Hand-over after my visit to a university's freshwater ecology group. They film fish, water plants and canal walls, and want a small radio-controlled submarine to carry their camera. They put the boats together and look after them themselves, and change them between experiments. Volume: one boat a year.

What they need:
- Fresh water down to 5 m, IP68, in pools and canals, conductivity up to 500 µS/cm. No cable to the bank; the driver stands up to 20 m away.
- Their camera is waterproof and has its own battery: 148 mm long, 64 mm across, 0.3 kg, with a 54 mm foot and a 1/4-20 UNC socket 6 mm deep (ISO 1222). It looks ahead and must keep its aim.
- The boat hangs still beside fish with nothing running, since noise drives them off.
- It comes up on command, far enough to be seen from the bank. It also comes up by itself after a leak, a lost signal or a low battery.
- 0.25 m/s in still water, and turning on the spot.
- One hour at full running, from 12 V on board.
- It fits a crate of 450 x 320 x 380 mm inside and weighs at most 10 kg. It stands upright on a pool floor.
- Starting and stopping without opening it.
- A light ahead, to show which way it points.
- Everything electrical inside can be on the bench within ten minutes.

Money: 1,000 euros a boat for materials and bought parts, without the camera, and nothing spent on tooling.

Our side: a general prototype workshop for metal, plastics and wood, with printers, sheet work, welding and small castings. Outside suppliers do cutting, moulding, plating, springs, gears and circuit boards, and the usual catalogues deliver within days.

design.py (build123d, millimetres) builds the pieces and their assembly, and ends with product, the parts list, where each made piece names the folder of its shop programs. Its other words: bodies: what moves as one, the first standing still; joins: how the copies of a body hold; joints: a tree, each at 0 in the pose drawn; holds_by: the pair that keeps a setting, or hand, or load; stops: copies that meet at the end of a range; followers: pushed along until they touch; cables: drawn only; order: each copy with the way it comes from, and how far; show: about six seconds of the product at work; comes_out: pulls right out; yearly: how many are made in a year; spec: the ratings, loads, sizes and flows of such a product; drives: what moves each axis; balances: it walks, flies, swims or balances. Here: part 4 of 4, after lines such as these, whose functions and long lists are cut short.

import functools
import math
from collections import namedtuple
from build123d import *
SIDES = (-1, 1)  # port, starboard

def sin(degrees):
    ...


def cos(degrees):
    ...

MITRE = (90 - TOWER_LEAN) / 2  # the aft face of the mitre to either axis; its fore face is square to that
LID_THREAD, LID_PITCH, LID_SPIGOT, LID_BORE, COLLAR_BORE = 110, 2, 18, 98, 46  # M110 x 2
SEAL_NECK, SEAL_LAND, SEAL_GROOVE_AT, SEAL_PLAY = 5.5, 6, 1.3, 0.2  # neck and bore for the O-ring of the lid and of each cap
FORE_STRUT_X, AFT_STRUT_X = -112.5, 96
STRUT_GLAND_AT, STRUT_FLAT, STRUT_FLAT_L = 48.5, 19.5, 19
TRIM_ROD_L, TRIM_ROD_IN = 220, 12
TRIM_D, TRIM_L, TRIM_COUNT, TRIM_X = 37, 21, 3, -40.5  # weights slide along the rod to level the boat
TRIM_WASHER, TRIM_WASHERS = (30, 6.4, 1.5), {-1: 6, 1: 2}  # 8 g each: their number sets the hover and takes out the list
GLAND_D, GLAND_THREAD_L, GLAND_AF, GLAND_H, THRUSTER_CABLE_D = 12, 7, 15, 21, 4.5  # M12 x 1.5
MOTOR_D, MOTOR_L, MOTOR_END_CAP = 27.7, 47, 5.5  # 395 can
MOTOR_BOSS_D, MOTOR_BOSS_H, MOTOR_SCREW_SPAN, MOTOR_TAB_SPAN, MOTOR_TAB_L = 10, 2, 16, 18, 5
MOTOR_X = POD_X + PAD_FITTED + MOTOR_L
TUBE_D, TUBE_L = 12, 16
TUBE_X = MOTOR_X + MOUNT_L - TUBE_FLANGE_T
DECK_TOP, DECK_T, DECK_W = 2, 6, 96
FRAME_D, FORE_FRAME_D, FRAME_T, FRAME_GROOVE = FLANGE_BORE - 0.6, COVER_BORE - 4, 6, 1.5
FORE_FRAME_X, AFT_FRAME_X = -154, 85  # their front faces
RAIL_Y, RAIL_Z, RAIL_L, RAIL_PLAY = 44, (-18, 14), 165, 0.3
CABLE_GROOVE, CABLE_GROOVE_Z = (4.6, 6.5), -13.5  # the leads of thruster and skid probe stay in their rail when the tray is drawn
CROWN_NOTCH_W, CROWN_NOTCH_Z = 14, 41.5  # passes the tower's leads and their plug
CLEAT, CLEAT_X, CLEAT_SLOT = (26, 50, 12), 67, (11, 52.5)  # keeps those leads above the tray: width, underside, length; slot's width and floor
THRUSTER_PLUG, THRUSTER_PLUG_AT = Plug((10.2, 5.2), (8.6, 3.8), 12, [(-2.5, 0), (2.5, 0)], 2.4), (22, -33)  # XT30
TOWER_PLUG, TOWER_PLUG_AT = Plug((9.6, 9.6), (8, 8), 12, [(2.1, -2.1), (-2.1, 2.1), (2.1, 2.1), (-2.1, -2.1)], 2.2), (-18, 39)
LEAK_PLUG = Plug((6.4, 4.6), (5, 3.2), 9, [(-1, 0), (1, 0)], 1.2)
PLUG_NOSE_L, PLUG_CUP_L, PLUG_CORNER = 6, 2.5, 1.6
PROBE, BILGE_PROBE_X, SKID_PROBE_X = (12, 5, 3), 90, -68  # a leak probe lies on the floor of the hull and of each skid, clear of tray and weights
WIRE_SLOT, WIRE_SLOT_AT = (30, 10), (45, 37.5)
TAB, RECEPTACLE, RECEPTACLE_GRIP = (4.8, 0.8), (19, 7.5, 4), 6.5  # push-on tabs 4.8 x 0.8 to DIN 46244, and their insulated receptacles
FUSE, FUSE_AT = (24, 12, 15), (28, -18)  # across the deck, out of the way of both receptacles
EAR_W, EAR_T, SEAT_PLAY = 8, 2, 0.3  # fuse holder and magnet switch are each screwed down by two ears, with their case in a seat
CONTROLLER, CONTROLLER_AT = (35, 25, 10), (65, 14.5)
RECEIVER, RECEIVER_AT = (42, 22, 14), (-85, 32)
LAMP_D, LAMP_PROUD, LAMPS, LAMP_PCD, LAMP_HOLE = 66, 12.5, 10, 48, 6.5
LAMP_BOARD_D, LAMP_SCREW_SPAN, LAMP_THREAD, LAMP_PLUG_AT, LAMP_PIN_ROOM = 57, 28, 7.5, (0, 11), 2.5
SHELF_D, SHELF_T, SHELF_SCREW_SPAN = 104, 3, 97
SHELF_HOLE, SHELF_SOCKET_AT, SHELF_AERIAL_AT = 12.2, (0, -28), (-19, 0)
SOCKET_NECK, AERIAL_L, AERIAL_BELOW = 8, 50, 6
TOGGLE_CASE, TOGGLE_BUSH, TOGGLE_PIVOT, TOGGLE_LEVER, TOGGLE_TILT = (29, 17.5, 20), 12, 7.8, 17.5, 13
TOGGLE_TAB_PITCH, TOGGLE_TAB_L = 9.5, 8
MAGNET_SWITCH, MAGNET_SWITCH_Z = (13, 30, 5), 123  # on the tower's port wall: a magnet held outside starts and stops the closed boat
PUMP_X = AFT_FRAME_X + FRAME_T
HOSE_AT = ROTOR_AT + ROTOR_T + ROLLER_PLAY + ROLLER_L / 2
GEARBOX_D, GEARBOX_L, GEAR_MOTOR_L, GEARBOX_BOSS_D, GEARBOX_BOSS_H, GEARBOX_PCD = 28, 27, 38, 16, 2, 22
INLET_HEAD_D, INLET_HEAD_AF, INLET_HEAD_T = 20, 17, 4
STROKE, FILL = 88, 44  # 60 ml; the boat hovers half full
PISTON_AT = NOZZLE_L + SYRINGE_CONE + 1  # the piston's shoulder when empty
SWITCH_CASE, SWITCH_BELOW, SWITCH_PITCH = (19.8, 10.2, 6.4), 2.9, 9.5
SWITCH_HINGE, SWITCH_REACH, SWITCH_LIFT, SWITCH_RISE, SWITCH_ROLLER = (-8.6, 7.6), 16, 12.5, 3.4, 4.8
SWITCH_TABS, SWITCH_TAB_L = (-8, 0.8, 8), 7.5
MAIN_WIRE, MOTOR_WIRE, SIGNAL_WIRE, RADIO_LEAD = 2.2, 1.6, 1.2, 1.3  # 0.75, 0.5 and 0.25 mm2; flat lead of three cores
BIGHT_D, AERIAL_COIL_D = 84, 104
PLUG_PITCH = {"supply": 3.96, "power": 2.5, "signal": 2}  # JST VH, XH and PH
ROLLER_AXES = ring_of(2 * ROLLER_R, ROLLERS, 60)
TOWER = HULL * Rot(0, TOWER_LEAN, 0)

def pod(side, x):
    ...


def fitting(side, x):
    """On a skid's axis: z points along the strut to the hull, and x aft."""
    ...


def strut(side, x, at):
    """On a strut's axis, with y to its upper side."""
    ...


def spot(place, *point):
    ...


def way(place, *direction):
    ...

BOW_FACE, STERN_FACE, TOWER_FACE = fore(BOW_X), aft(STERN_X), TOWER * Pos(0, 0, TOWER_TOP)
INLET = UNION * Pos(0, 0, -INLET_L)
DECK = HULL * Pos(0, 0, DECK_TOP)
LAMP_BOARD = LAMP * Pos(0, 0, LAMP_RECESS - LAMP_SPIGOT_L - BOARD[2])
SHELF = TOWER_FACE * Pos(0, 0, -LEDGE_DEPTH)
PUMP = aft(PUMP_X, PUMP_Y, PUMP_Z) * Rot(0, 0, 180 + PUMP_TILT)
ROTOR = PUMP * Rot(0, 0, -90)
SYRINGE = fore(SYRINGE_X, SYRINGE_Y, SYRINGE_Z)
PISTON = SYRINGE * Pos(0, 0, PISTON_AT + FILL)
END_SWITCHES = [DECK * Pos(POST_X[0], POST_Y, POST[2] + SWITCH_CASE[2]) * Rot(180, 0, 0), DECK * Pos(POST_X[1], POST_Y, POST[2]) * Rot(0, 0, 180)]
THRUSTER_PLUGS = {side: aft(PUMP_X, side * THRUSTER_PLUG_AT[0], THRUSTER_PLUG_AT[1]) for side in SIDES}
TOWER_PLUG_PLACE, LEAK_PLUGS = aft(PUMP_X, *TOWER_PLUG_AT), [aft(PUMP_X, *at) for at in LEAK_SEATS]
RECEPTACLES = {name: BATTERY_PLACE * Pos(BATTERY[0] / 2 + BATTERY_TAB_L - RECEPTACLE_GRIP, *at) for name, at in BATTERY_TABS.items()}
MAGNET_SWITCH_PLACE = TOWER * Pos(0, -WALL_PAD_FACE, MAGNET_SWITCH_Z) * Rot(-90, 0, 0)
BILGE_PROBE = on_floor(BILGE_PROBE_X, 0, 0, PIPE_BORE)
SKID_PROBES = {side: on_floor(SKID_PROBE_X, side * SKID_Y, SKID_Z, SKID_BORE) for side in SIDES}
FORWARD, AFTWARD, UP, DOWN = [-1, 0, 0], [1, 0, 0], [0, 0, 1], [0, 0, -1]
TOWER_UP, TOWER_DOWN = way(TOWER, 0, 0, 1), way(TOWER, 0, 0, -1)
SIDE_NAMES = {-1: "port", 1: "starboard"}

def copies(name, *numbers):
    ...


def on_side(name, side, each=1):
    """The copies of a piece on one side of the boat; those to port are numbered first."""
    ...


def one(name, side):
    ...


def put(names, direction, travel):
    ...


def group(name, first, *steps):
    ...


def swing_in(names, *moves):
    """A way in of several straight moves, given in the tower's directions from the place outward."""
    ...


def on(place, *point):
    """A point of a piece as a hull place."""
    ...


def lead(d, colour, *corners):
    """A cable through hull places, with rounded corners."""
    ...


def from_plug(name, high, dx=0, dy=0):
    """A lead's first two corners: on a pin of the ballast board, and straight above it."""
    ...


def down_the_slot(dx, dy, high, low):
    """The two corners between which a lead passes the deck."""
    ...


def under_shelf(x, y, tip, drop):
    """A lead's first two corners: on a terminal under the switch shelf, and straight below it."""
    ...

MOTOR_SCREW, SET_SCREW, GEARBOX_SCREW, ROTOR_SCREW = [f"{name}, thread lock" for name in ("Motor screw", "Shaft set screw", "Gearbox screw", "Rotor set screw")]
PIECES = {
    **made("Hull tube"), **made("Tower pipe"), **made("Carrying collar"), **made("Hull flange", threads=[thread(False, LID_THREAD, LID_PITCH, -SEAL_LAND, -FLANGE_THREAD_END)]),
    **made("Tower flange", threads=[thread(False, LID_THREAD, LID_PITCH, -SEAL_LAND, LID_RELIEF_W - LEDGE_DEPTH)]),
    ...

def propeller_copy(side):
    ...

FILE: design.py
def side_joins(side):
    """The fixed seats of one skid, its thruster and its rail."""
    mine = lambda name: one(name, side)
    fore_sleeve, aft_sleeve = on_side("Strut sleeve", side, 2)
    # solvent cement, PVC to PVC
    cemented = [(mine("Skid pipe"), mine("Skid elbow")), (mine("Skid pipe"), mine("Skid tee")), (mine("Skid tail"), mine("Skid tee")),
                (mine("Fore strut"), mine("Skid elbow")), (mine("Aft strut"), mine("Skid tee")), (fore_sleeve, mine("Fore strut")), (aft_sleeve, mine("Aft strut")),
                *[(a, "Hull tube-1") for a in (mine("Fore strut"), mine("Aft strut"), fore_sleeve, aft_sleeve, mine("Rail"))],
                *[(peg, other) for peg in on_side("Rail peg", side, 2) for other in ("Hull tube-1", mine("Rail"))],
                *[(saddle, mine("Skid pipe")) for saddle in on_side("Saddle", side, 2)], (mine("Pylon"), mine("Pod body")), (mine("Runner"), "Deck-1")]
    bonded = [(mine("Mount dowel"), mine("Shaft tube")), (mine("Shaft tube"), mine("Pod body")), (mine("Thruster socket"), "Aft frame-1")]  # epoxy, on roughened faces
    taped = [(mine("Leak probe"), mine("Skid pipe")), (mine("Speed controller"), "Deck-1")]  # acrylic foam tape, drawn without its thickness
    pressed = [(mine("Shaft bush"), mine("Shaft tube")), (mine("Shaft seal"), mine("Shaft tube")), *[(dowel, mine("Bracket")) for dowel in on_side("Bracket dowel", side, 4)]]
    return [[a, b, "glue"] for a, b in cemented + bonded + taped] + [[a, b, "press"] for a, b in pressed]


def side_order(side):
    """One skid, its trim weights and its thruster, each built on the bench."""
    name, mine = SIDE_NAMES[side], lambda piece: one(piece, side)
    inward, outward = way(fitting(side, 0), 0, 0, 1), way(fitting(side, 0), 0, 0, -1)
    washers, set_screws, nuts = on_side("Thrust washer", side, 2), on_side(SET_SCREW, side, 3), on_side("Trim nut", side, 3)
    weights = on_side("Trim weight", side, TRIM_COUNT)[::-1] + [f"Trim washer-{TRIM_WASHERS[-1] * (side > 0) + k + 1}" for k in range(TRIM_WASHERS[side])]
    return [
        put(on_side("Strut sleeve", side, 2), outward, 30),
        group(f"{name} skid", mine("Skid pipe"), put(mine("Leak probe"), FORWARD, 20), put(mine("Skid elbow"), FORWARD, 40), put(mine("Skid tee"), AFTWARD, 40),
              put(mine("Skid tail"), AFTWARD, 30), put([mine("Fore strut"), mine("Aft strut")], inward, 20)),
        put(f"@{name} skid", outward, 60),
        put(mine("Strut gland"), way(strut(side, 0, 0), 0, 1, 0), 30),
        group(f"{name} trim", mine("Skid cap"), put(mine("Cap O-ring"), FORWARD, 20), put(mine("Trim rod"), FORWARD, 20), put(nuts[2], FORWARD, TRIM_ROD_L),
              put(nuts[1], FORWARD, TRIM_ROD_L), *[put(weight, FORWARD, TRIM_ROD_L) for weight in weights], put(nuts[0], FORWARD, TRIM_ROD_L)),
        put(f"@{name} trim", AFTWARD, TRIM_ROD_L + 20),
        group(f"{name} tube", mine("Shaft tube"), put(mine("Mount dowel"), [0, 1, 0], 10), put(mine("Shaft bush"), AFTWARD, 20), put(mine("Shaft seal"), AFTWARD, 20)),
        group(f"{name} shaft", mine("Coupling"), put(mine("Propeller shaft"), AFTWARD, 20), put(set_screws[1], UP, 20), put(washers[0], AFTWARD, 60)),
        group(f"{name} drive", [mine("Thruster motor"), mine("Thruster motor shaft")], put(mine("Motor mount"), AFTWARD, 20), put(on_side(MOTOR_SCREW, side, 2), AFTWARD, 30),
              put(f"@{name} shaft", AFTWARD, 20), put(set_screws[0], UP, 20)),
        group(f"{name} pod", mine("Pod body"), put(mine("Pylon"), FORWARD, 50), put(mine("Pod O-ring"), FORWARD, 30), put(f"@{name} tube", FORWARD, 90), put(f"@{name} drive", FORWARD, 120),
              put(washers[1], AFTWARD, 40), put(mine("Thrust collar"), AFTWARD, 40), put(set_screws[2], UP, 30), put(mine("Propeller lock nut"), AFTWARD, 20),
              put(propeller_copy(side), AFTWARD, 20), put(mine("Motor pad"), FORWARD, 20), put(mine("Pod nose"), FORWARD, 40), put(mine("Pod gland"), FORWARD, 20)),
        group(f"{name} thruster", mine("Bracket"), put(on_side("Bracket dowel", side, 4), UP, 10),
              put(mine("Shroud foot"), UP, 10), put(on_side("Foot screw", side, 2), DOWN, 40), put(on_side("Foot nut", side, 2), UP, 10),
              put(f"@{name} pod", UP, 30), put(on_side("Pylon screw", side, 2), DOWN, 40), put(mine("Shroud"), AFTWARD, 50), put(on_side("Shroud screw", side, 2), DOWN, 40),
              put(on_side("Saddle", side, 2), DOWN, 40), put(on_side("Bracket screw", side, 2), [0, side, 0], 20)),
        put(f"@{name} thruster", UP, 40),  # the bracket, between the two sockets, is the jig in which its saddles are cemented
    ]


ORDER = [
    {"put": ["Hull tube-1"]}, put("Tower pipe-1", TOWER_UP, 70), put("Tower blend-1", [-sin(MITRE), 0, cos(MITRE)], 20),
    put(copies("Rail", 1, 2), AFTWARD, 220), *[put(on_side("Rail peg", side, 2), [0, side, 0], 20) for side in SIDES],
    put("Cable cleat-1", AFTWARD, 70), put("Leak probe-3", AFTWARD, 50), put("Inlet pad-1", AFTWARD, 40), put("Inlet nut-1", AFTWARD, 40),
    group("inlet", "Inlet nipple-1", put(["Inlet seal ring-1", "Inlet seal lip-1"], UP, 20)), put("@inlet", DOWN, 30),
    group("magnet switch", "Wall pad-1", put("Magnet switch-1", [0, 1, 0], 10), put(copies("Wall pad screw", 1, 2), [0, 1, 0], 15)),
    swing_in(["@magnet switch"], (0, 5, 0), (0, 0, 60)),
    put("Hull flange-1", FORWARD, 30), put("Hull flange-2", AFTWARD, 30), put("Carrying collar-1", TOWER_UP, 30), put("Tower flange-1", TOWER_UP, 30),
    put("Inner keel plate-1", DOWN, 30), put("Outer keel plate-1", DOWN, 30),
    *side_order(-1), *side_order(1),
    group("lamp board", "Lamp board-1", put(copies("LED", *range(1, LAMPS + 1)), FORWARD, 10)),
    group("lamp", "Lamp disc-1", put("@lamp board", AFTWARD, 20), put(copies("Lamp screw", 1, 2), AFTWARD, 15)),
    group("rotor", "Pump rotor-1", put(copies("Roller pin", 1, 2, 3), AFTWARD, 20), put(f"{ROTOR_SCREW}-1", way(ROTOR, 1, 0, 0), 20)),
    group("pump", "Pump body-1", put(["Pump motor-1", "Pump motor shaft-1"], FORWARD, 30), put(copies(GEARBOX_SCREW, 1, 2, 3, 4), AFTWARD, 30),
          put("@rotor", AFTWARD, 30), put(copies("Pump roller", 1, 2, 3), AFTWARD, 20)),
    group("aft frame", "Aft frame-1", put("@pump", AFTWARD, 90), put(copies("Pump screw", 1, 2), FORWARD, 90),
          put([*copies("Thruster socket", 1, 2), "Tower socket-1", *copies("Leak socket", 1, 2, 3)], AFTWARD, 20)),
    group("syringe", ["Syringe barrel-1", "Syringe piston-1", "Syringe plunger-1"], put("Syringe holder-1", AFTWARD, 130), put("Syringe holder-2", AFTWARD, 50)),
    group("guide", "Plunger guide-1", put("Syringe holder-3", FORWARD, 60), put("Syringe holder-4", AFTWARD, 50)),
    group("tray", "Deck-1", put("@syringe", UP, 20), put("@guide", FORWARD, 110), put(copies("Switch post", 1, 2), UP, 20), put(copies("Deck screw", *range(1, 13)), DOWN, 20),
          put([*copies("Runner", 1, 2), "Battery stop-1", "Fuse holder-1", *copies("Speed controller", 1, 2)], DOWN, 20), put(copies("Fuse screw", 1, 2), DOWN, 20),
          put("@aft frame", AFTWARD, 90), put("Fore frame-1", FORWARD, 20), put("@lamp", FORWARD, 20), put(copies("Frame screw", 1, 2), FORWARD, 30),
          *[{"put": [f"End switch-{k}", f"End switch lever-{k}"], "path": [[0, 7, 0], [0, 0, 30]]} for k in (1, 2)], put(copies("Switch screw", 1, 2, 3, 4), UP, 20),
          put("Battery-1", DOWN, 30), {"put": copies("Battery strap", 1, 2), "in_place": "threaded"}, put(copies("Battery receptacle", 1, 2), AFTWARD, 10), put("Receiver-1", UP, 40),
          put(copies("Board spacer", 1, 2, 3, 4), UP, 40), put("Ballast board-1", UP, 40), put(copies("Board washer", 1, 2, 3, 4), UP, 40), put(copies("Board screw", 1, 2, 3, 4), UP, 40),
          put("Luer adaptor-1", AFTWARD, 30)),
    put("@tray", AFTWARD, 330), put(copies("Tray screw", 1, 2), AFTWARD, 70),
    # Hose, clips and union can stay on the tray, with the free end bent aside while it slides: the union nut alone parts them from the hull
    group("union", "Hose tail-1", put("Union O-ring-1", DOWN, 10), put("Union nut-1", UP, 25)), {"put": ["@union"], "path": [[0, 0, 8], [50, 0, 0]]},
    {"put": ["Ballast hose-1"], "in_place": "threaded"}, {"put": copies("Hose clip", 1, 2), "in_place": "opened"},
    put("Pump cover-1", AFTWARD, 40), put(copies("Pump cover screw", 1, 2, 3), AFTWARD, 40),
    put([*copies("Thruster plug", 1, 2), "Tower plug-1", *copies("Leak plug", 1, 2, 3)], AFTWARD, 60),
    group("aerial", "Aerial rod-1", put("Aerial nut-2", TOWER_DOWN, 20)),
    group("shelf", "Switch shelf-1", swing_in(["Main switch-1", "Main switch lever-1"], (0, 0, -TOGGLE_BUSH - 0.5), (4.5, 0, -20)),
          swing_in(["Switch nut-1"], (0, 0, TOGGLE_BUSH - SHELF_T + 0.5), (-4.5, 0, 20)),
          put("Charging socket-1", TOWER_UP, 40), put("Socket nut-1", TOWER_DOWN, 40), put("@aerial", TOWER_UP, 20), put("Aerial nut-1", TOWER_DOWN, 40)),
    put("@shelf", TOWER_UP, 70), put(copies("Shelf screw", 1, 2), TOWER_UP, 40),
    group("bow cap", "Bow ring-1", put("Bow dome-1", FORWARD, 10), put("Cover O-ring-1", AFTWARD, 20)), put("@bow cap", FORWARD, 30),
    group("stern cap", "Stern cover-1", put("Cover O-ring-2", FORWARD, 20)), put("@stern cap", AFTWARD, 30),
    group("lid", "Tower lid-1", put("Tower dome-1", TOWER_UP, 10), put("Lid O-ring-1", TOWER_DOWN, 20)),
    put("@lid", TOWER_UP, 30),
    group("shoe", "Camera shoe-1", put("Camera screw-1", DOWN, 30), put("Camera pad-1", UP, 10)), put("@shoe", UP, 30),
    # The camera is held on its heading while the wheel draws its foot down
    put(["Camera foot-1", "Camera body-1", "Camera barrel-1", "Camera hood-1", "Camera lens-1"], UP, 160),
]

POLES = ((-1, "red"), (1, "black"))
CONTROLLER_Z = DECK_TOP - DECK_T - CONTROLLER[2] / 2
CONTROLLER_FRONT, CONTROLLER_SIDE = CONTROLLER_AT[0] - CONTROLLER[0] / 2, CONTROLLER_AT[1] + CONTROLLER[1] / 2
TOGGLE_TIP, SOCKET_TIP = TOGGLE_CASE[2] + TOGGLE_TAB_L, 13 - SHELF_T
TOWER_LEADS = [(MAIN_WIRE, "red"), (MAIN_WIRE, "red"), (MOTOR_WIRE, "black"), (SIGNAL_WIRE, "white")]  # by pin: fused plus, switched plus, minus, aerial


def plug_cup(place, kind, pin, out):
    """A lead's first two corners: on a pin behind a plug, and straight aft of it."""
    return [on(place, *kind.pins[pin], kind.length + PLUG_CUP_L + z) for z in (0, out)]


def socket_cup(place, kind, pin, out):
    """A lead's first two corners: on a pin behind a socket, and straight ahead of it."""
    return [on(place, *kind.pins[pin], -FRAME_T - PLUG_CUP_L - z) for z in (0, out)]


def thruster_cables(side):
    """Two cores from the motor's tabs, their sheath through both glands, the strut and the rail to the plug, and two leads from the socket to the speed controller."""
    gland, motor, plug = strut(side, FORE_STRUT_X, STRUT_GLAND_AT), pod(side, MOTOR_X - MOTOR_L - MOTOR_TAB_L + 1.4), THRUSTER_PLUGS[side]
    in_rail = (side * (RAIL_Y + THRUSTER_CABLE_D / 2), CABLE_GROOVE_Z)
    sheath = lead(THRUSTER_CABLE_D, "black", on(motor, 0, 0, -7), on(motor, 0, 0, -42), on(gland, 0, STRUT_FLAT + GLAND_H + 12, 0), on(gland, 0, -2, 0), on(gland, 0, 0, 32),
                  (-88, *in_rail), (PUMP_X + 32, *in_rail), on(plug, 0, 0, 32), on(plug, 0, 0, THRUSTER_PLUG.length + PLUG_CUP_L))
    cores = [lead(MOTOR_WIRE, colour, on(motor, k * MOTOR_TAB_SPAN / 2, 0, 0), on(motor, k, 0, 0), on(motor, k, 0, -8)) for k, colour in POLES]
    leads = [lead(MOTOR_WIRE, colour, cup, ahead, (ahead.X, ahead.Y, CONTROLLER_Z - CONTROLLER[2] / 2))
             for pin, (_, colour) in enumerate(POLES) for cup, ahead in [socket_cup(plug, THRUSTER_PLUG, pin, 7)]]
    return [sheath, *cores, *leads]


def probe_leads(pin, k):
    """One pole of the three probes, each to its own plug by a tail that reaches out of the stern: from each skid through its fore strut, its rail and a side notch,
    and from the bilge through the limber notch. On the tray the three sockets are linked."""
    *skid_ends, bilge_end = [plug_cup(place, LEAK_PLUG, pin, 17)[::-1] for place in LEAK_PLUGS]
    port, starboard, bilge = [socket_cup(place, LEAK_PLUG, pin, 9 + k) for place in LEAK_PLUGS]
    top = on(BILGE_PROBE, PROBE[0] / 2 - 2, k, PROBE[2])
    leads = [lead(SIGNAL_WIRE, "yellow", top, (top.X, k, -49 - k), (top.X + 4, 11 + k, -49 - k), (bilge_end[0].X, 11 + k, -49.5), *bilge_end)]
    for side, to_plug in zip(SIDES, skid_ends):
        elbow, in_rail = fitting(side, FORE_STRUT_X), (side * (RAIL_Y + CABLE_GROOVE[1] - SIGNAL_WIRE * 0.7), CABLE_GROOVE_Z + k)
        leads.append(lead(SIGNAL_WIRE, "yellow", *[on(SKID_PROBES[side], -PROBE[0] / 2 - x, k, PROBE[2] / 2) for x in (0, 10)], on(elbow, 7, k, 8), on(elbow, 7, k, 70),
                          (-86, *in_rail), (PUMP_X + 5, *in_rail), (PUMP_X + 18, side * 45, -23 + k), (to_plug[0].X, side * 44, -24 + k), *to_plug))
    return [*leads, lead(SIGNAL_WIRE, "yellow", *starboard, *bilge[::-1]), lead(SIGNAL_WIRE, "yellow", *bilge, *port[::-1])]


def round_the_tower(d, z, *angles, rise=0):
    """Corners of a lead that lies in a bight in the tower, so that the shelf can be lifted out."""
    return [on(TOWER, d / 2 * cos(angle), d / 2 * sin(angle), z + rise * k) for k, angle in enumerate(angles)]


def up_the_tower(pin, lane, *corners):
    """A lead that stays in the hull: from the tower plug, in its lane through the frame's notch and the cleat, and on by those corners."""
    cup, behind = plug_cup(TOWER_PLUG_PLACE, TOWER_PLUG, pin, 9 + 2.5 * pin)
    in_notch, in_cleat = CROWN_NOTCH_Z + 7, CLEAT_SLOT[1] + 1.5
    return lead(*TOWER_LEADS[pin], cup, behind, (behind.X, lane, in_notch - 2), (AFT_FRAME_X, lane, in_notch + 1), (CLEAT_X + 10, lane, in_cleat), (48, lane, in_cleat), *corners)

def to_the_tower(pin, *corners):
    """A lead on the tray: by those corners, and across the pump's motor to the tower socket."""
    cup, ahead = socket_cup(TOWER_PLUG_PLACE, TOWER_PLUG, pin, 8 + 2.5 * pin)
    return lead(*TOWER_LEADS[pin], *corners, (ahead.X, 22, ahead.Z), ahead, cup)


def battery_tab(name, out, dy=0):
    """A lead's first two corners: in the receptacle on a tab of the battery, and straight aft of it."""
    return [on(RECEPTACLES[name], RECEPTACLE[0] + x, dy, 0) for x in (0, out)]


def fuse_end(k, out):
    """A lead's first two corners: on the port or the starboard end of the fuse holder, and straight out from it."""
    return [Vector(FUSE_AT[0], FUSE_AT[1] + k * (FUSE[0] / 2 + y), PLUS_Z) for y in (0, out)]


def magnet_lead(k):
    """A lead's first three corners: on the magnet switch, below it, and in from the tower's wall."""
    return [on(MAGNET_SWITCH_PLACE, 3.5 * k, MAGNET_SWITCH[1] / 2 + y, EAR_T - MAGNET_SWITCH[2] / 2 + z) for y, z in ((0, 0), (7, 0), (14, 9))]


def receiver_socket(k, high):
    x, y = RECEIVER_AT[0] + RECEIVER[0] / 2 - 7, RECEIVER_AT[1] + 4 * k - 10
    return (x, y, DECK_TOP + RECEIVER[2] - 1), (x, y, high)


def switch_tab(place, k, high):
    tab = on(place, k * SWITCH_TABS[2], 1.5 - SWITCH_BELOW - SWITCH_TAB_L, SWITCH_CASE[2] / 2)
    return (tab.X, tab.Y, high), tab


SUPPLY_PIN, POWER_PIN, SIGNAL_PIN = [PLUG_PITCH[kind] / 2 for kind in ("supply", "power", "signal")]
PLUS_Z, MINUS_Z = [battery_tab(name, 0)[0].Z for name in ("plus", "minus")]
CABLES = [
    *thruster_cables(-1), *thruster_cables(1),
    # on the tray: battery, fuse, tower socket and the board's supply
    lead(MAIN_WIRE, "red", *battery_tab("plus", 16), *fuse_end(1, 8)[::-1]),
    to_the_tower(0, *fuse_end(-1, 8), (FUSE_AT[0] + 15, -38, PLUS_Z - 3), (WIRE_SLOT_AT[0] - 3, 20, PLUS_Z - 3), *down_the_slot(-3, 3, PLUS_Z - 3, 24)),
    to_the_tower(1, *from_plug("supply", 30, -SUPPLY_PIN), (0, 24, 41)),
    lead(MAIN_WIRE, "black", *battery_tab("minus", 17.5, 1), *down_the_slot(-11.5, 3, MINUS_Z, 27), (-14, 43, 27), *from_plug("supply", 27, SUPPLY_PIN)[::-1]),
    to_the_tower(2, *battery_tab("minus", 32, -1), *down_the_slot(3, 3, MINUS_Z, 24)),
    # in the hull: tower plug, main switch, magnet switch, charging socket and aerial, which keeps its length of 0.9 m by one turn against the tower's wall
    up_the_tower(0, 3.6, *round_the_tower(BIGHT_D, 72, 15, 75, 140), *under_shelf(0, 0, TOGGLE_TIP, 25)[::-1]),
    up_the_tower(1, -3.6, *round_the_tower(BIGHT_D, 72, -15, -55), *magnet_lead(1)[::-1]),
    lead(MAIN_WIRE, "red", *magnet_lead(-1), *round_the_tower(BIGHT_D, 72, -125, -170), *under_shelf(-TOGGLE_TAB_PITCH, 0, TOGGLE_TIP, 25)[::-1]),
    lead(SIGNAL_WIRE, "black", *magnet_lead(0), *round_the_tower(BIGHT_D / 2, 72, -90, -150), *under_shelf(-2.25, SHELF_SOCKET_AT[1], SOCKET_TIP, 20)[::-1]),
    up_the_tower(2, 1.2, *round_the_tower(BIGHT_D, 80, 0, -45, -110), *under_shelf(-2.25, SHELF_SOCKET_AT[1], SOCKET_TIP, 40)[::-1]),
    up_the_tower(3, -1.2, *round_the_tower(AERIAL_COIL_D, 86, *range(0, 406, 45), rise=1), *under_shelf(*SHELF_AERIAL_AT, AERIAL_BELOW, 40)[::-1]),
    lead(MOTOR_WIRE, "red", *under_shelf(TOGGLE_TAB_PITCH, 0, TOGGLE_TIP, 12), *under_shelf(2.25, SHELF_SOCKET_AT[1], SOCKET_TIP, 30)[::-1]),
    # speed controllers: supply and signal
    *[lead(MOTOR_WIRE, colour, *from_plug("port", 31 - k, k * POWER_PIN), (-5, 34 + k, 31 - k), *down_the_slot(-6 - k, -3, 31 - k, CONTROLLER_Z + k),
           (39 - k, -CONTROLLER_AT[1] - k, CONTROLLER_Z + k), (CONTROLLER_FRONT, -CONTROLLER_AT[1] - k, CONTROLLER_Z + k)) for k, colour in POLES],
    *[lead(MOTOR_WIRE, colour, *from_plug("starboard", 25 - k, k * POWER_PIN), *down_the_slot(7 - k, -2, 25 - k, CONTROLLER_Z), (52 - k, CONTROLLER_SIDE, CONTROLLER_Z)) for k, colour in POLES],
    lead(RADIO_LEAD, "orange", *receiver_socket(4, 25), (-50, 44, 18), (29, 44, 18), *down_the_slot(-7, 3, 18, CONTROLLER_Z - 2), (42, -8, CONTROLLER_Z - 2), (CONTROLLER_FRONT, -8, CONTROLLER_Z - 2)),
    lead(RADIO_LEAD, "orange", *receiver_socket(3, 29), (-50, 44, 21), (44, 44, 21), *down_the_slot(11, 1, 21, CONTROLLER_Z), (56, CONTROLLER_SIDE, CONTROLLER_Z)),
    # receiver's third channel and its 5 V, and its aerial
    lead(RADIO_LEAD, "orange", *receiver_socket(2, 30), *from_plug("radio", 30)[::-1]),
    to_the_tower(3, on(DECK, RECEIVER_AT[0] + RECEIVER[0] / 2, RECEIVER_AT[1], 10), (-54, 32, 12), (-54, 20, 43), (40, 20, 43)),
    # pump motor, end switches, lamp, leak probes
    *[lead(MOTOR_WIRE, colour, *from_plug("pump", 33, 0, k * PLUG_PITCH["power"]), (tab.X, tab.Y, 33), tab)
      for k, colour in POLES for tab in [on(PUMP, -k * MOTOR_TAB_SPAN / 2, 0, -GEARBOX_L - GEAR_MOTOR_L - MOTOR_TAB_L / 2)]],
    *[lead(MOTOR_WIRE, "blue", *from_plug("ends", 38 + k, (2 + k) * POWER_PIN), (-15, 15, 38 + k), *switch_tab(END_SWITCHES[0], -k, 38 + k)) for k in SIDES],
    *[lead(MOTOR_WIRE, "green", *from_plug("ends", 33 + k, (k - 2) * POWER_PIN), (-15, 14, 33 + k), (-80, 12, 33 + k), *switch_tab(END_SWITCHES[1], k, 33 + k)) for k in SIDES],
    *[lead(SIGNAL_WIRE, colour, *from_plug("lamp", 22 + k, k * SIGNAL_PIN), (-46, 3 + k, 22 + k), (-50, 3 + k, 8), (-132, 2 + k, 8),
           *[on(LAMP_BOARD, LAMP_PLUG_AT[0] - k * SIGNAL_PIN, LAMP_PLUG_AT[1], z) for z in (-12, 0)]) for k, colour in POLES],
    *[lead(SIGNAL_WIRE, "yellow", *from_plug("leak", 43 - k, k * PLUG_PITCH["signal"]), (8, 12, 43 - k), (26, 22, 37 - k), *down_the_slot(2 - k, 0, 30, -26),
           *socket_cup(LEAK_PLUGS[1], LEAK_PLUG, pin, 18)[::-1]) for pin, k in enumerate(SIDES)],
    *[wire for pin, k in enumerate(SIDES) for wire in probe_leads(pin, k)],
]

product = {
    "name": "Radio-controlled camera submarine (underwater robot)",
    "yearly": 1,
    "pieces": PIECES,
    "bodies": {
        "hull": ["Hull tube-1"],
        **{f"{SIDE_NAMES[side]} shaft": [propeller_copy(side), *[one(name, side) for name in ("Thruster motor shaft", "Coupling", "Propeller shaft", "Thrust collar", "Propeller lock nut")],
                                          *on_side(SET_SCREW, side, 3), *on_side("Thrust washer", side, 2)] for side in SIDES},
        "pump rotor": ["Pump rotor-1", "Pump motor shaft-1", f"{ROTOR_SCREW}-1", *copies("Roller pin", 1, 2, 3)],
        **{f"roller {k}": copies("Pump roller", k) for k in (1, 2, 3)},
        "plunger": ["Syringe plunger-1", "Syringe piston-1"],
        "empty lever": ["End switch lever-1"], "full lever": ["End switch lever-2"], "switch lever": ["Main switch lever-1"],
        "lid": ["Tower lid-1", "Tower dome-1", "Lid O-ring-1"],
    },
    "joins": [
        ["Tower pipe-1", "Hull tube-1", "weld"],  # by hot gas and PVC rod, all round the mitre
        *[["Tower blend-1", pipe, "glue"] for pipe in ("Hull tube-1", "Tower pipe-1")],
        *[[a, "Hull tube-1", "glue"] for a in (*copies("Hull flange", 1, 2), "Inlet pad-1", "Camera shoe-1", "Cable cleat-1")],  # solvent cement, PVC to PVC
        *[[a, "Tower pipe-1", "glue"] for a in ("Tower flange-1", "Wall pad-1", "Carrying collar-1")],  # solvent cement, PVC to PVC
        *[[a, "Deck-1", "glue"] for a in ("Aft frame-1", "Battery stop-1")], ["Lamp disc-1", "Fore frame-1", "glue"],  # solvent cement, PVC to PVC
        *[["Plunger guide-1", holder, "glue"] for holder in copies("Syringe holder", 3, 4)],  # solvent cement, PVC to PVC
        *[[a, "Aft frame-1", "glue"] for a in ("Tower socket-1", *copies("Leak socket", 1, 2, 3))],  # epoxy, on roughened faces
        ["Tower dome-1", "Tower lid-1", "glue"], ["Bow dome-1", "Bow ring-1", "glue"], ["Camera pad-1", "Camera shoe-1", "glue"],  # epoxy, on roughened faces
        ["Inner keel plate-1", "Hull tube-1", "glue"], ["Outer keel plate-1", "Inner keel plate-1", "glue"],  # elastic polyurethane sealant
        ["Receiver-1", "Deck-1", "glue"], ["Leak probe-3", "Hull tube-1", "glue"],  # acrylic foam tape, drawn without its thickness
        # a plug holds by its sprung contacts
        *[[f"{name} plug-{k}", f"{name} socket-{k}", "press"] for name, k in (("Thruster", 1), ("Thruster", 2), ("Tower", 1), ("Leak", 1), ("Leak", 2), ("Leak", 3))],
        *[[receptacle, "Battery-1", "press"] for receptacle in copies("Battery receptacle", 1, 2)],
        *side_joins(-1), *side_joins(1),
        *[[led, "Lamp board-1", "solder"] for led in copies("LED", *range(1, LAMPS + 1))],
        *[[pin, "Pump rotor-1", "press"] for pin in copies("Roller pin", 1, 2, 3)],
        *[[strap, other, "tie"] for strap in copies("Battery strap", 1, 2) for other in ("Battery-1", "Deck-1")],  # they close by hook and loop
        *[[clip, "Ballast hose-1", "clamp"] for clip in copies("Hose clip", 1, 2)],
        ["Ballast hose-1", "Luer adaptor-1", "press"], ["Ballast hose-1", "Hose tail-1", "press"],  # pushed over the barbs, under the clips
    ],
    "joints": [
        *[{"name": f"{SIDE_NAMES[side]} propeller", "type": "hinge", "on": "hull", "moves": f"{SIDE_NAMES[side]} shaft", "at": spot(pod(side, TUBE_X + TUBE_L / 2)), "axis": AFTWARD} for side in SIDES],
        {"name": "ballast pump", "type": "hinge", "on": "hull", "moves": "pump rotor", "at": spot(PUMP), "axis": AFTWARD},
        *[{"name": f"roller {k}", "type": "hinge", "on": "pump rotor", "moves": f"roller {k}", "at": spot(ROTOR, x, y, HOSE_AT), "axis": AFTWARD} for k, (x, y) in enumerate(ROLLER_AXES, 1)],
        {"name": "syringe", "type": "slide", "on": "hull", "moves": "plunger", "at": spot(PISTON), "axis": FORWARD, "range": [-FILL, STROKE - FILL]},
        *[{"name": f"{name} switch", "type": "hinge", "on": "hull", "moves": f"{name} lever", "at": spot(place, *SWITCH_HINGE, SWITCH_CASE[2] / 2), "axis": way(place, 0, 0, -1), "range": [0, 10.5]}
          for name, place in zip(("empty", "full"), END_SWITCHES)],
        {"name": "main switch", "type": "hinge", "on": "hull", "moves": "switch lever", "at": spot(SHELF, 0, 0, TOGGLE_PIVOT), "axis": [0, 1, 0], "range": [0, 2 * TOGGLE_TILT],
         "holds_by": ["Main switch lever-1", "Main switch-1"]},
        {"name": "tower lid", "type": "screw", "on": "hull", "moves": "lid", "at": spot(TOWER_FACE), "axis": TOWER_UP, "pitch": LID_PITCH, "range": [0, 360 * (LID_SPIGOT - SEAL_LAND) / LID_PITCH],
         "comes_out": True, "holds_by": ["Lid O-ring-1", "Tower flange-1"]},
    ],
    "stops": [{"joint": "syringe", "at": at, "between": ["Syringe piston-1", "Syringe barrel-1"]} for at in (-FILL, STROKE - FILL)],
    "followers": [{"joint": f"{name} switch", "between": [f"End switch lever-{k}", "Syringe plunger-1"], "toward": -1} for k, name in enumerate(("empty", "full"), 1)],
    "drives": [
        # At full throttle propeller, seal and washers take up to 0.015 N m and 0.6 A at 2,100 rpm, and the thruster pushes about 2 N; the two give 0.35 m/s.
        # The motor has 0.03 N m an ampere and 9 ohms: at its rating it loses 3.5 W, through its mount and the shaft tube into the water.
        *[{"joint": f"{SIDE_NAMES[side]} propeller", "by": [one("Thruster motor", side), one("Thruster motor shaft", side)], "rated": 0.016, "peak": 0.036, "speed": 12600} for side in SIDES],
        {"joint": "ballast pump", "by": ["Pump motor-1", "Pump motor shaft-1"], "rated": 0.2, "peak": 0.4, "speed": 1320},
        # Each end switch breaks the pump's current 1.7 mm before the piston's stop, and the pump coasts 0.5 mm: it never works against a shut line.
        # The syringe has no motor: the water of a pump that is good for 1 bar, and briefly for 1.5, moves it 1.5 mm a turn; suction draws it back with 55 N
        {"joint": "syringe", "by": ["Syringe barrel-1", "Syringe plunger-1"], "rated": 68, "peak": 100, "speed": 5.4},
    ],
    "balances": True,
    # Supply: one NiMH pack of 12 V and 4.5 Ah (50 Wh at 2 A), through a 4 A fuse next to its plus tab, the tower plug, the main switch and the magnet switch to the ballast board;
    # the main switch's other way parts the boat and joins the socket for a NiMH charger of 0.45 A. The magnet switch cuts all drives with the hull shut.
    # 12 V rail, 2 A running and 4.2 A with all stalled: two speed controllers (each 0.6 A, 1.3 A stalled, by plug and cable to its motor), the pump's bridge (0.7 A, limited to 1.4 A), the lamp (0.1 A).
    # 5 V rail, 0.05 A, from the board's regulator: its controller and the receiver, whose three channels go to the two speed controllers and to the board.
    # The full and the empty switch (normally closed) lie in the pump motor's two leads; a diode across each lets the pump run back from that end, whatever the controller does.
    # Board inputs: the battery's voltage, and the three leak probes (hull and both skids) in parallel: 2.5 V dry, under 1 V wet, 3 V or more with a plug off or a lead cut.
    # The controller's program, which is to empty the syringe on a leak, a lost probe, a flat battery or a lost signal, is left out
    # The board's plugs are alike only where their pin-out is: supply VH 2, speed controllers XH 2, pump XH 3, end switches XH 4, lamp PH 2, leak probes PH 3.
    # There are no brakes or encoders: the speed controllers stop without a signal, and the stopped pump shuts its hose.
    "cables": CABLES,
    "order": ORDER,
    "show": [
        {"light": True, "seconds": 0.4},
        {"move": {"ballast pump": 1440, "syringe": STROKE - FILL, **{f"roller {k}": -3900 for k in (1, 2, 3)}}, "seconds": 1.4},
        {"move": {"port propeller": 1800, "starboard propeller": -1800}, "seconds": 1.6, "steady": True},
        {"move": {"port propeller": 2880, "starboard propeller": -720}, "seconds": 1, "steady": True},
        {"move": {"ballast pump": -1440, "syringe": -FILL, **{f"roller {k}": 3900 for k in (1, 2, 3)}}, "seconds": 2},
    ],
    "spec": {
        "size": [381, 280, 326], "grams": 8200,  # an estimate: the boat hovers, so with cables and ballast water it weighs the 8.2 litres that it displaces
        "volts": 12, "watts": 24, "run_hours": 1, "ip": 68, "depth_m": 5,
        "flows": [{"of": "water", "bar": 0.5, "in": spot(INLET, 0, 0, 1 - INLET_HEAD_T), "out": spot(SYRINGE, 0, 0, PISTON_AT + FILL / 2), "bore": 2}],
    },
}
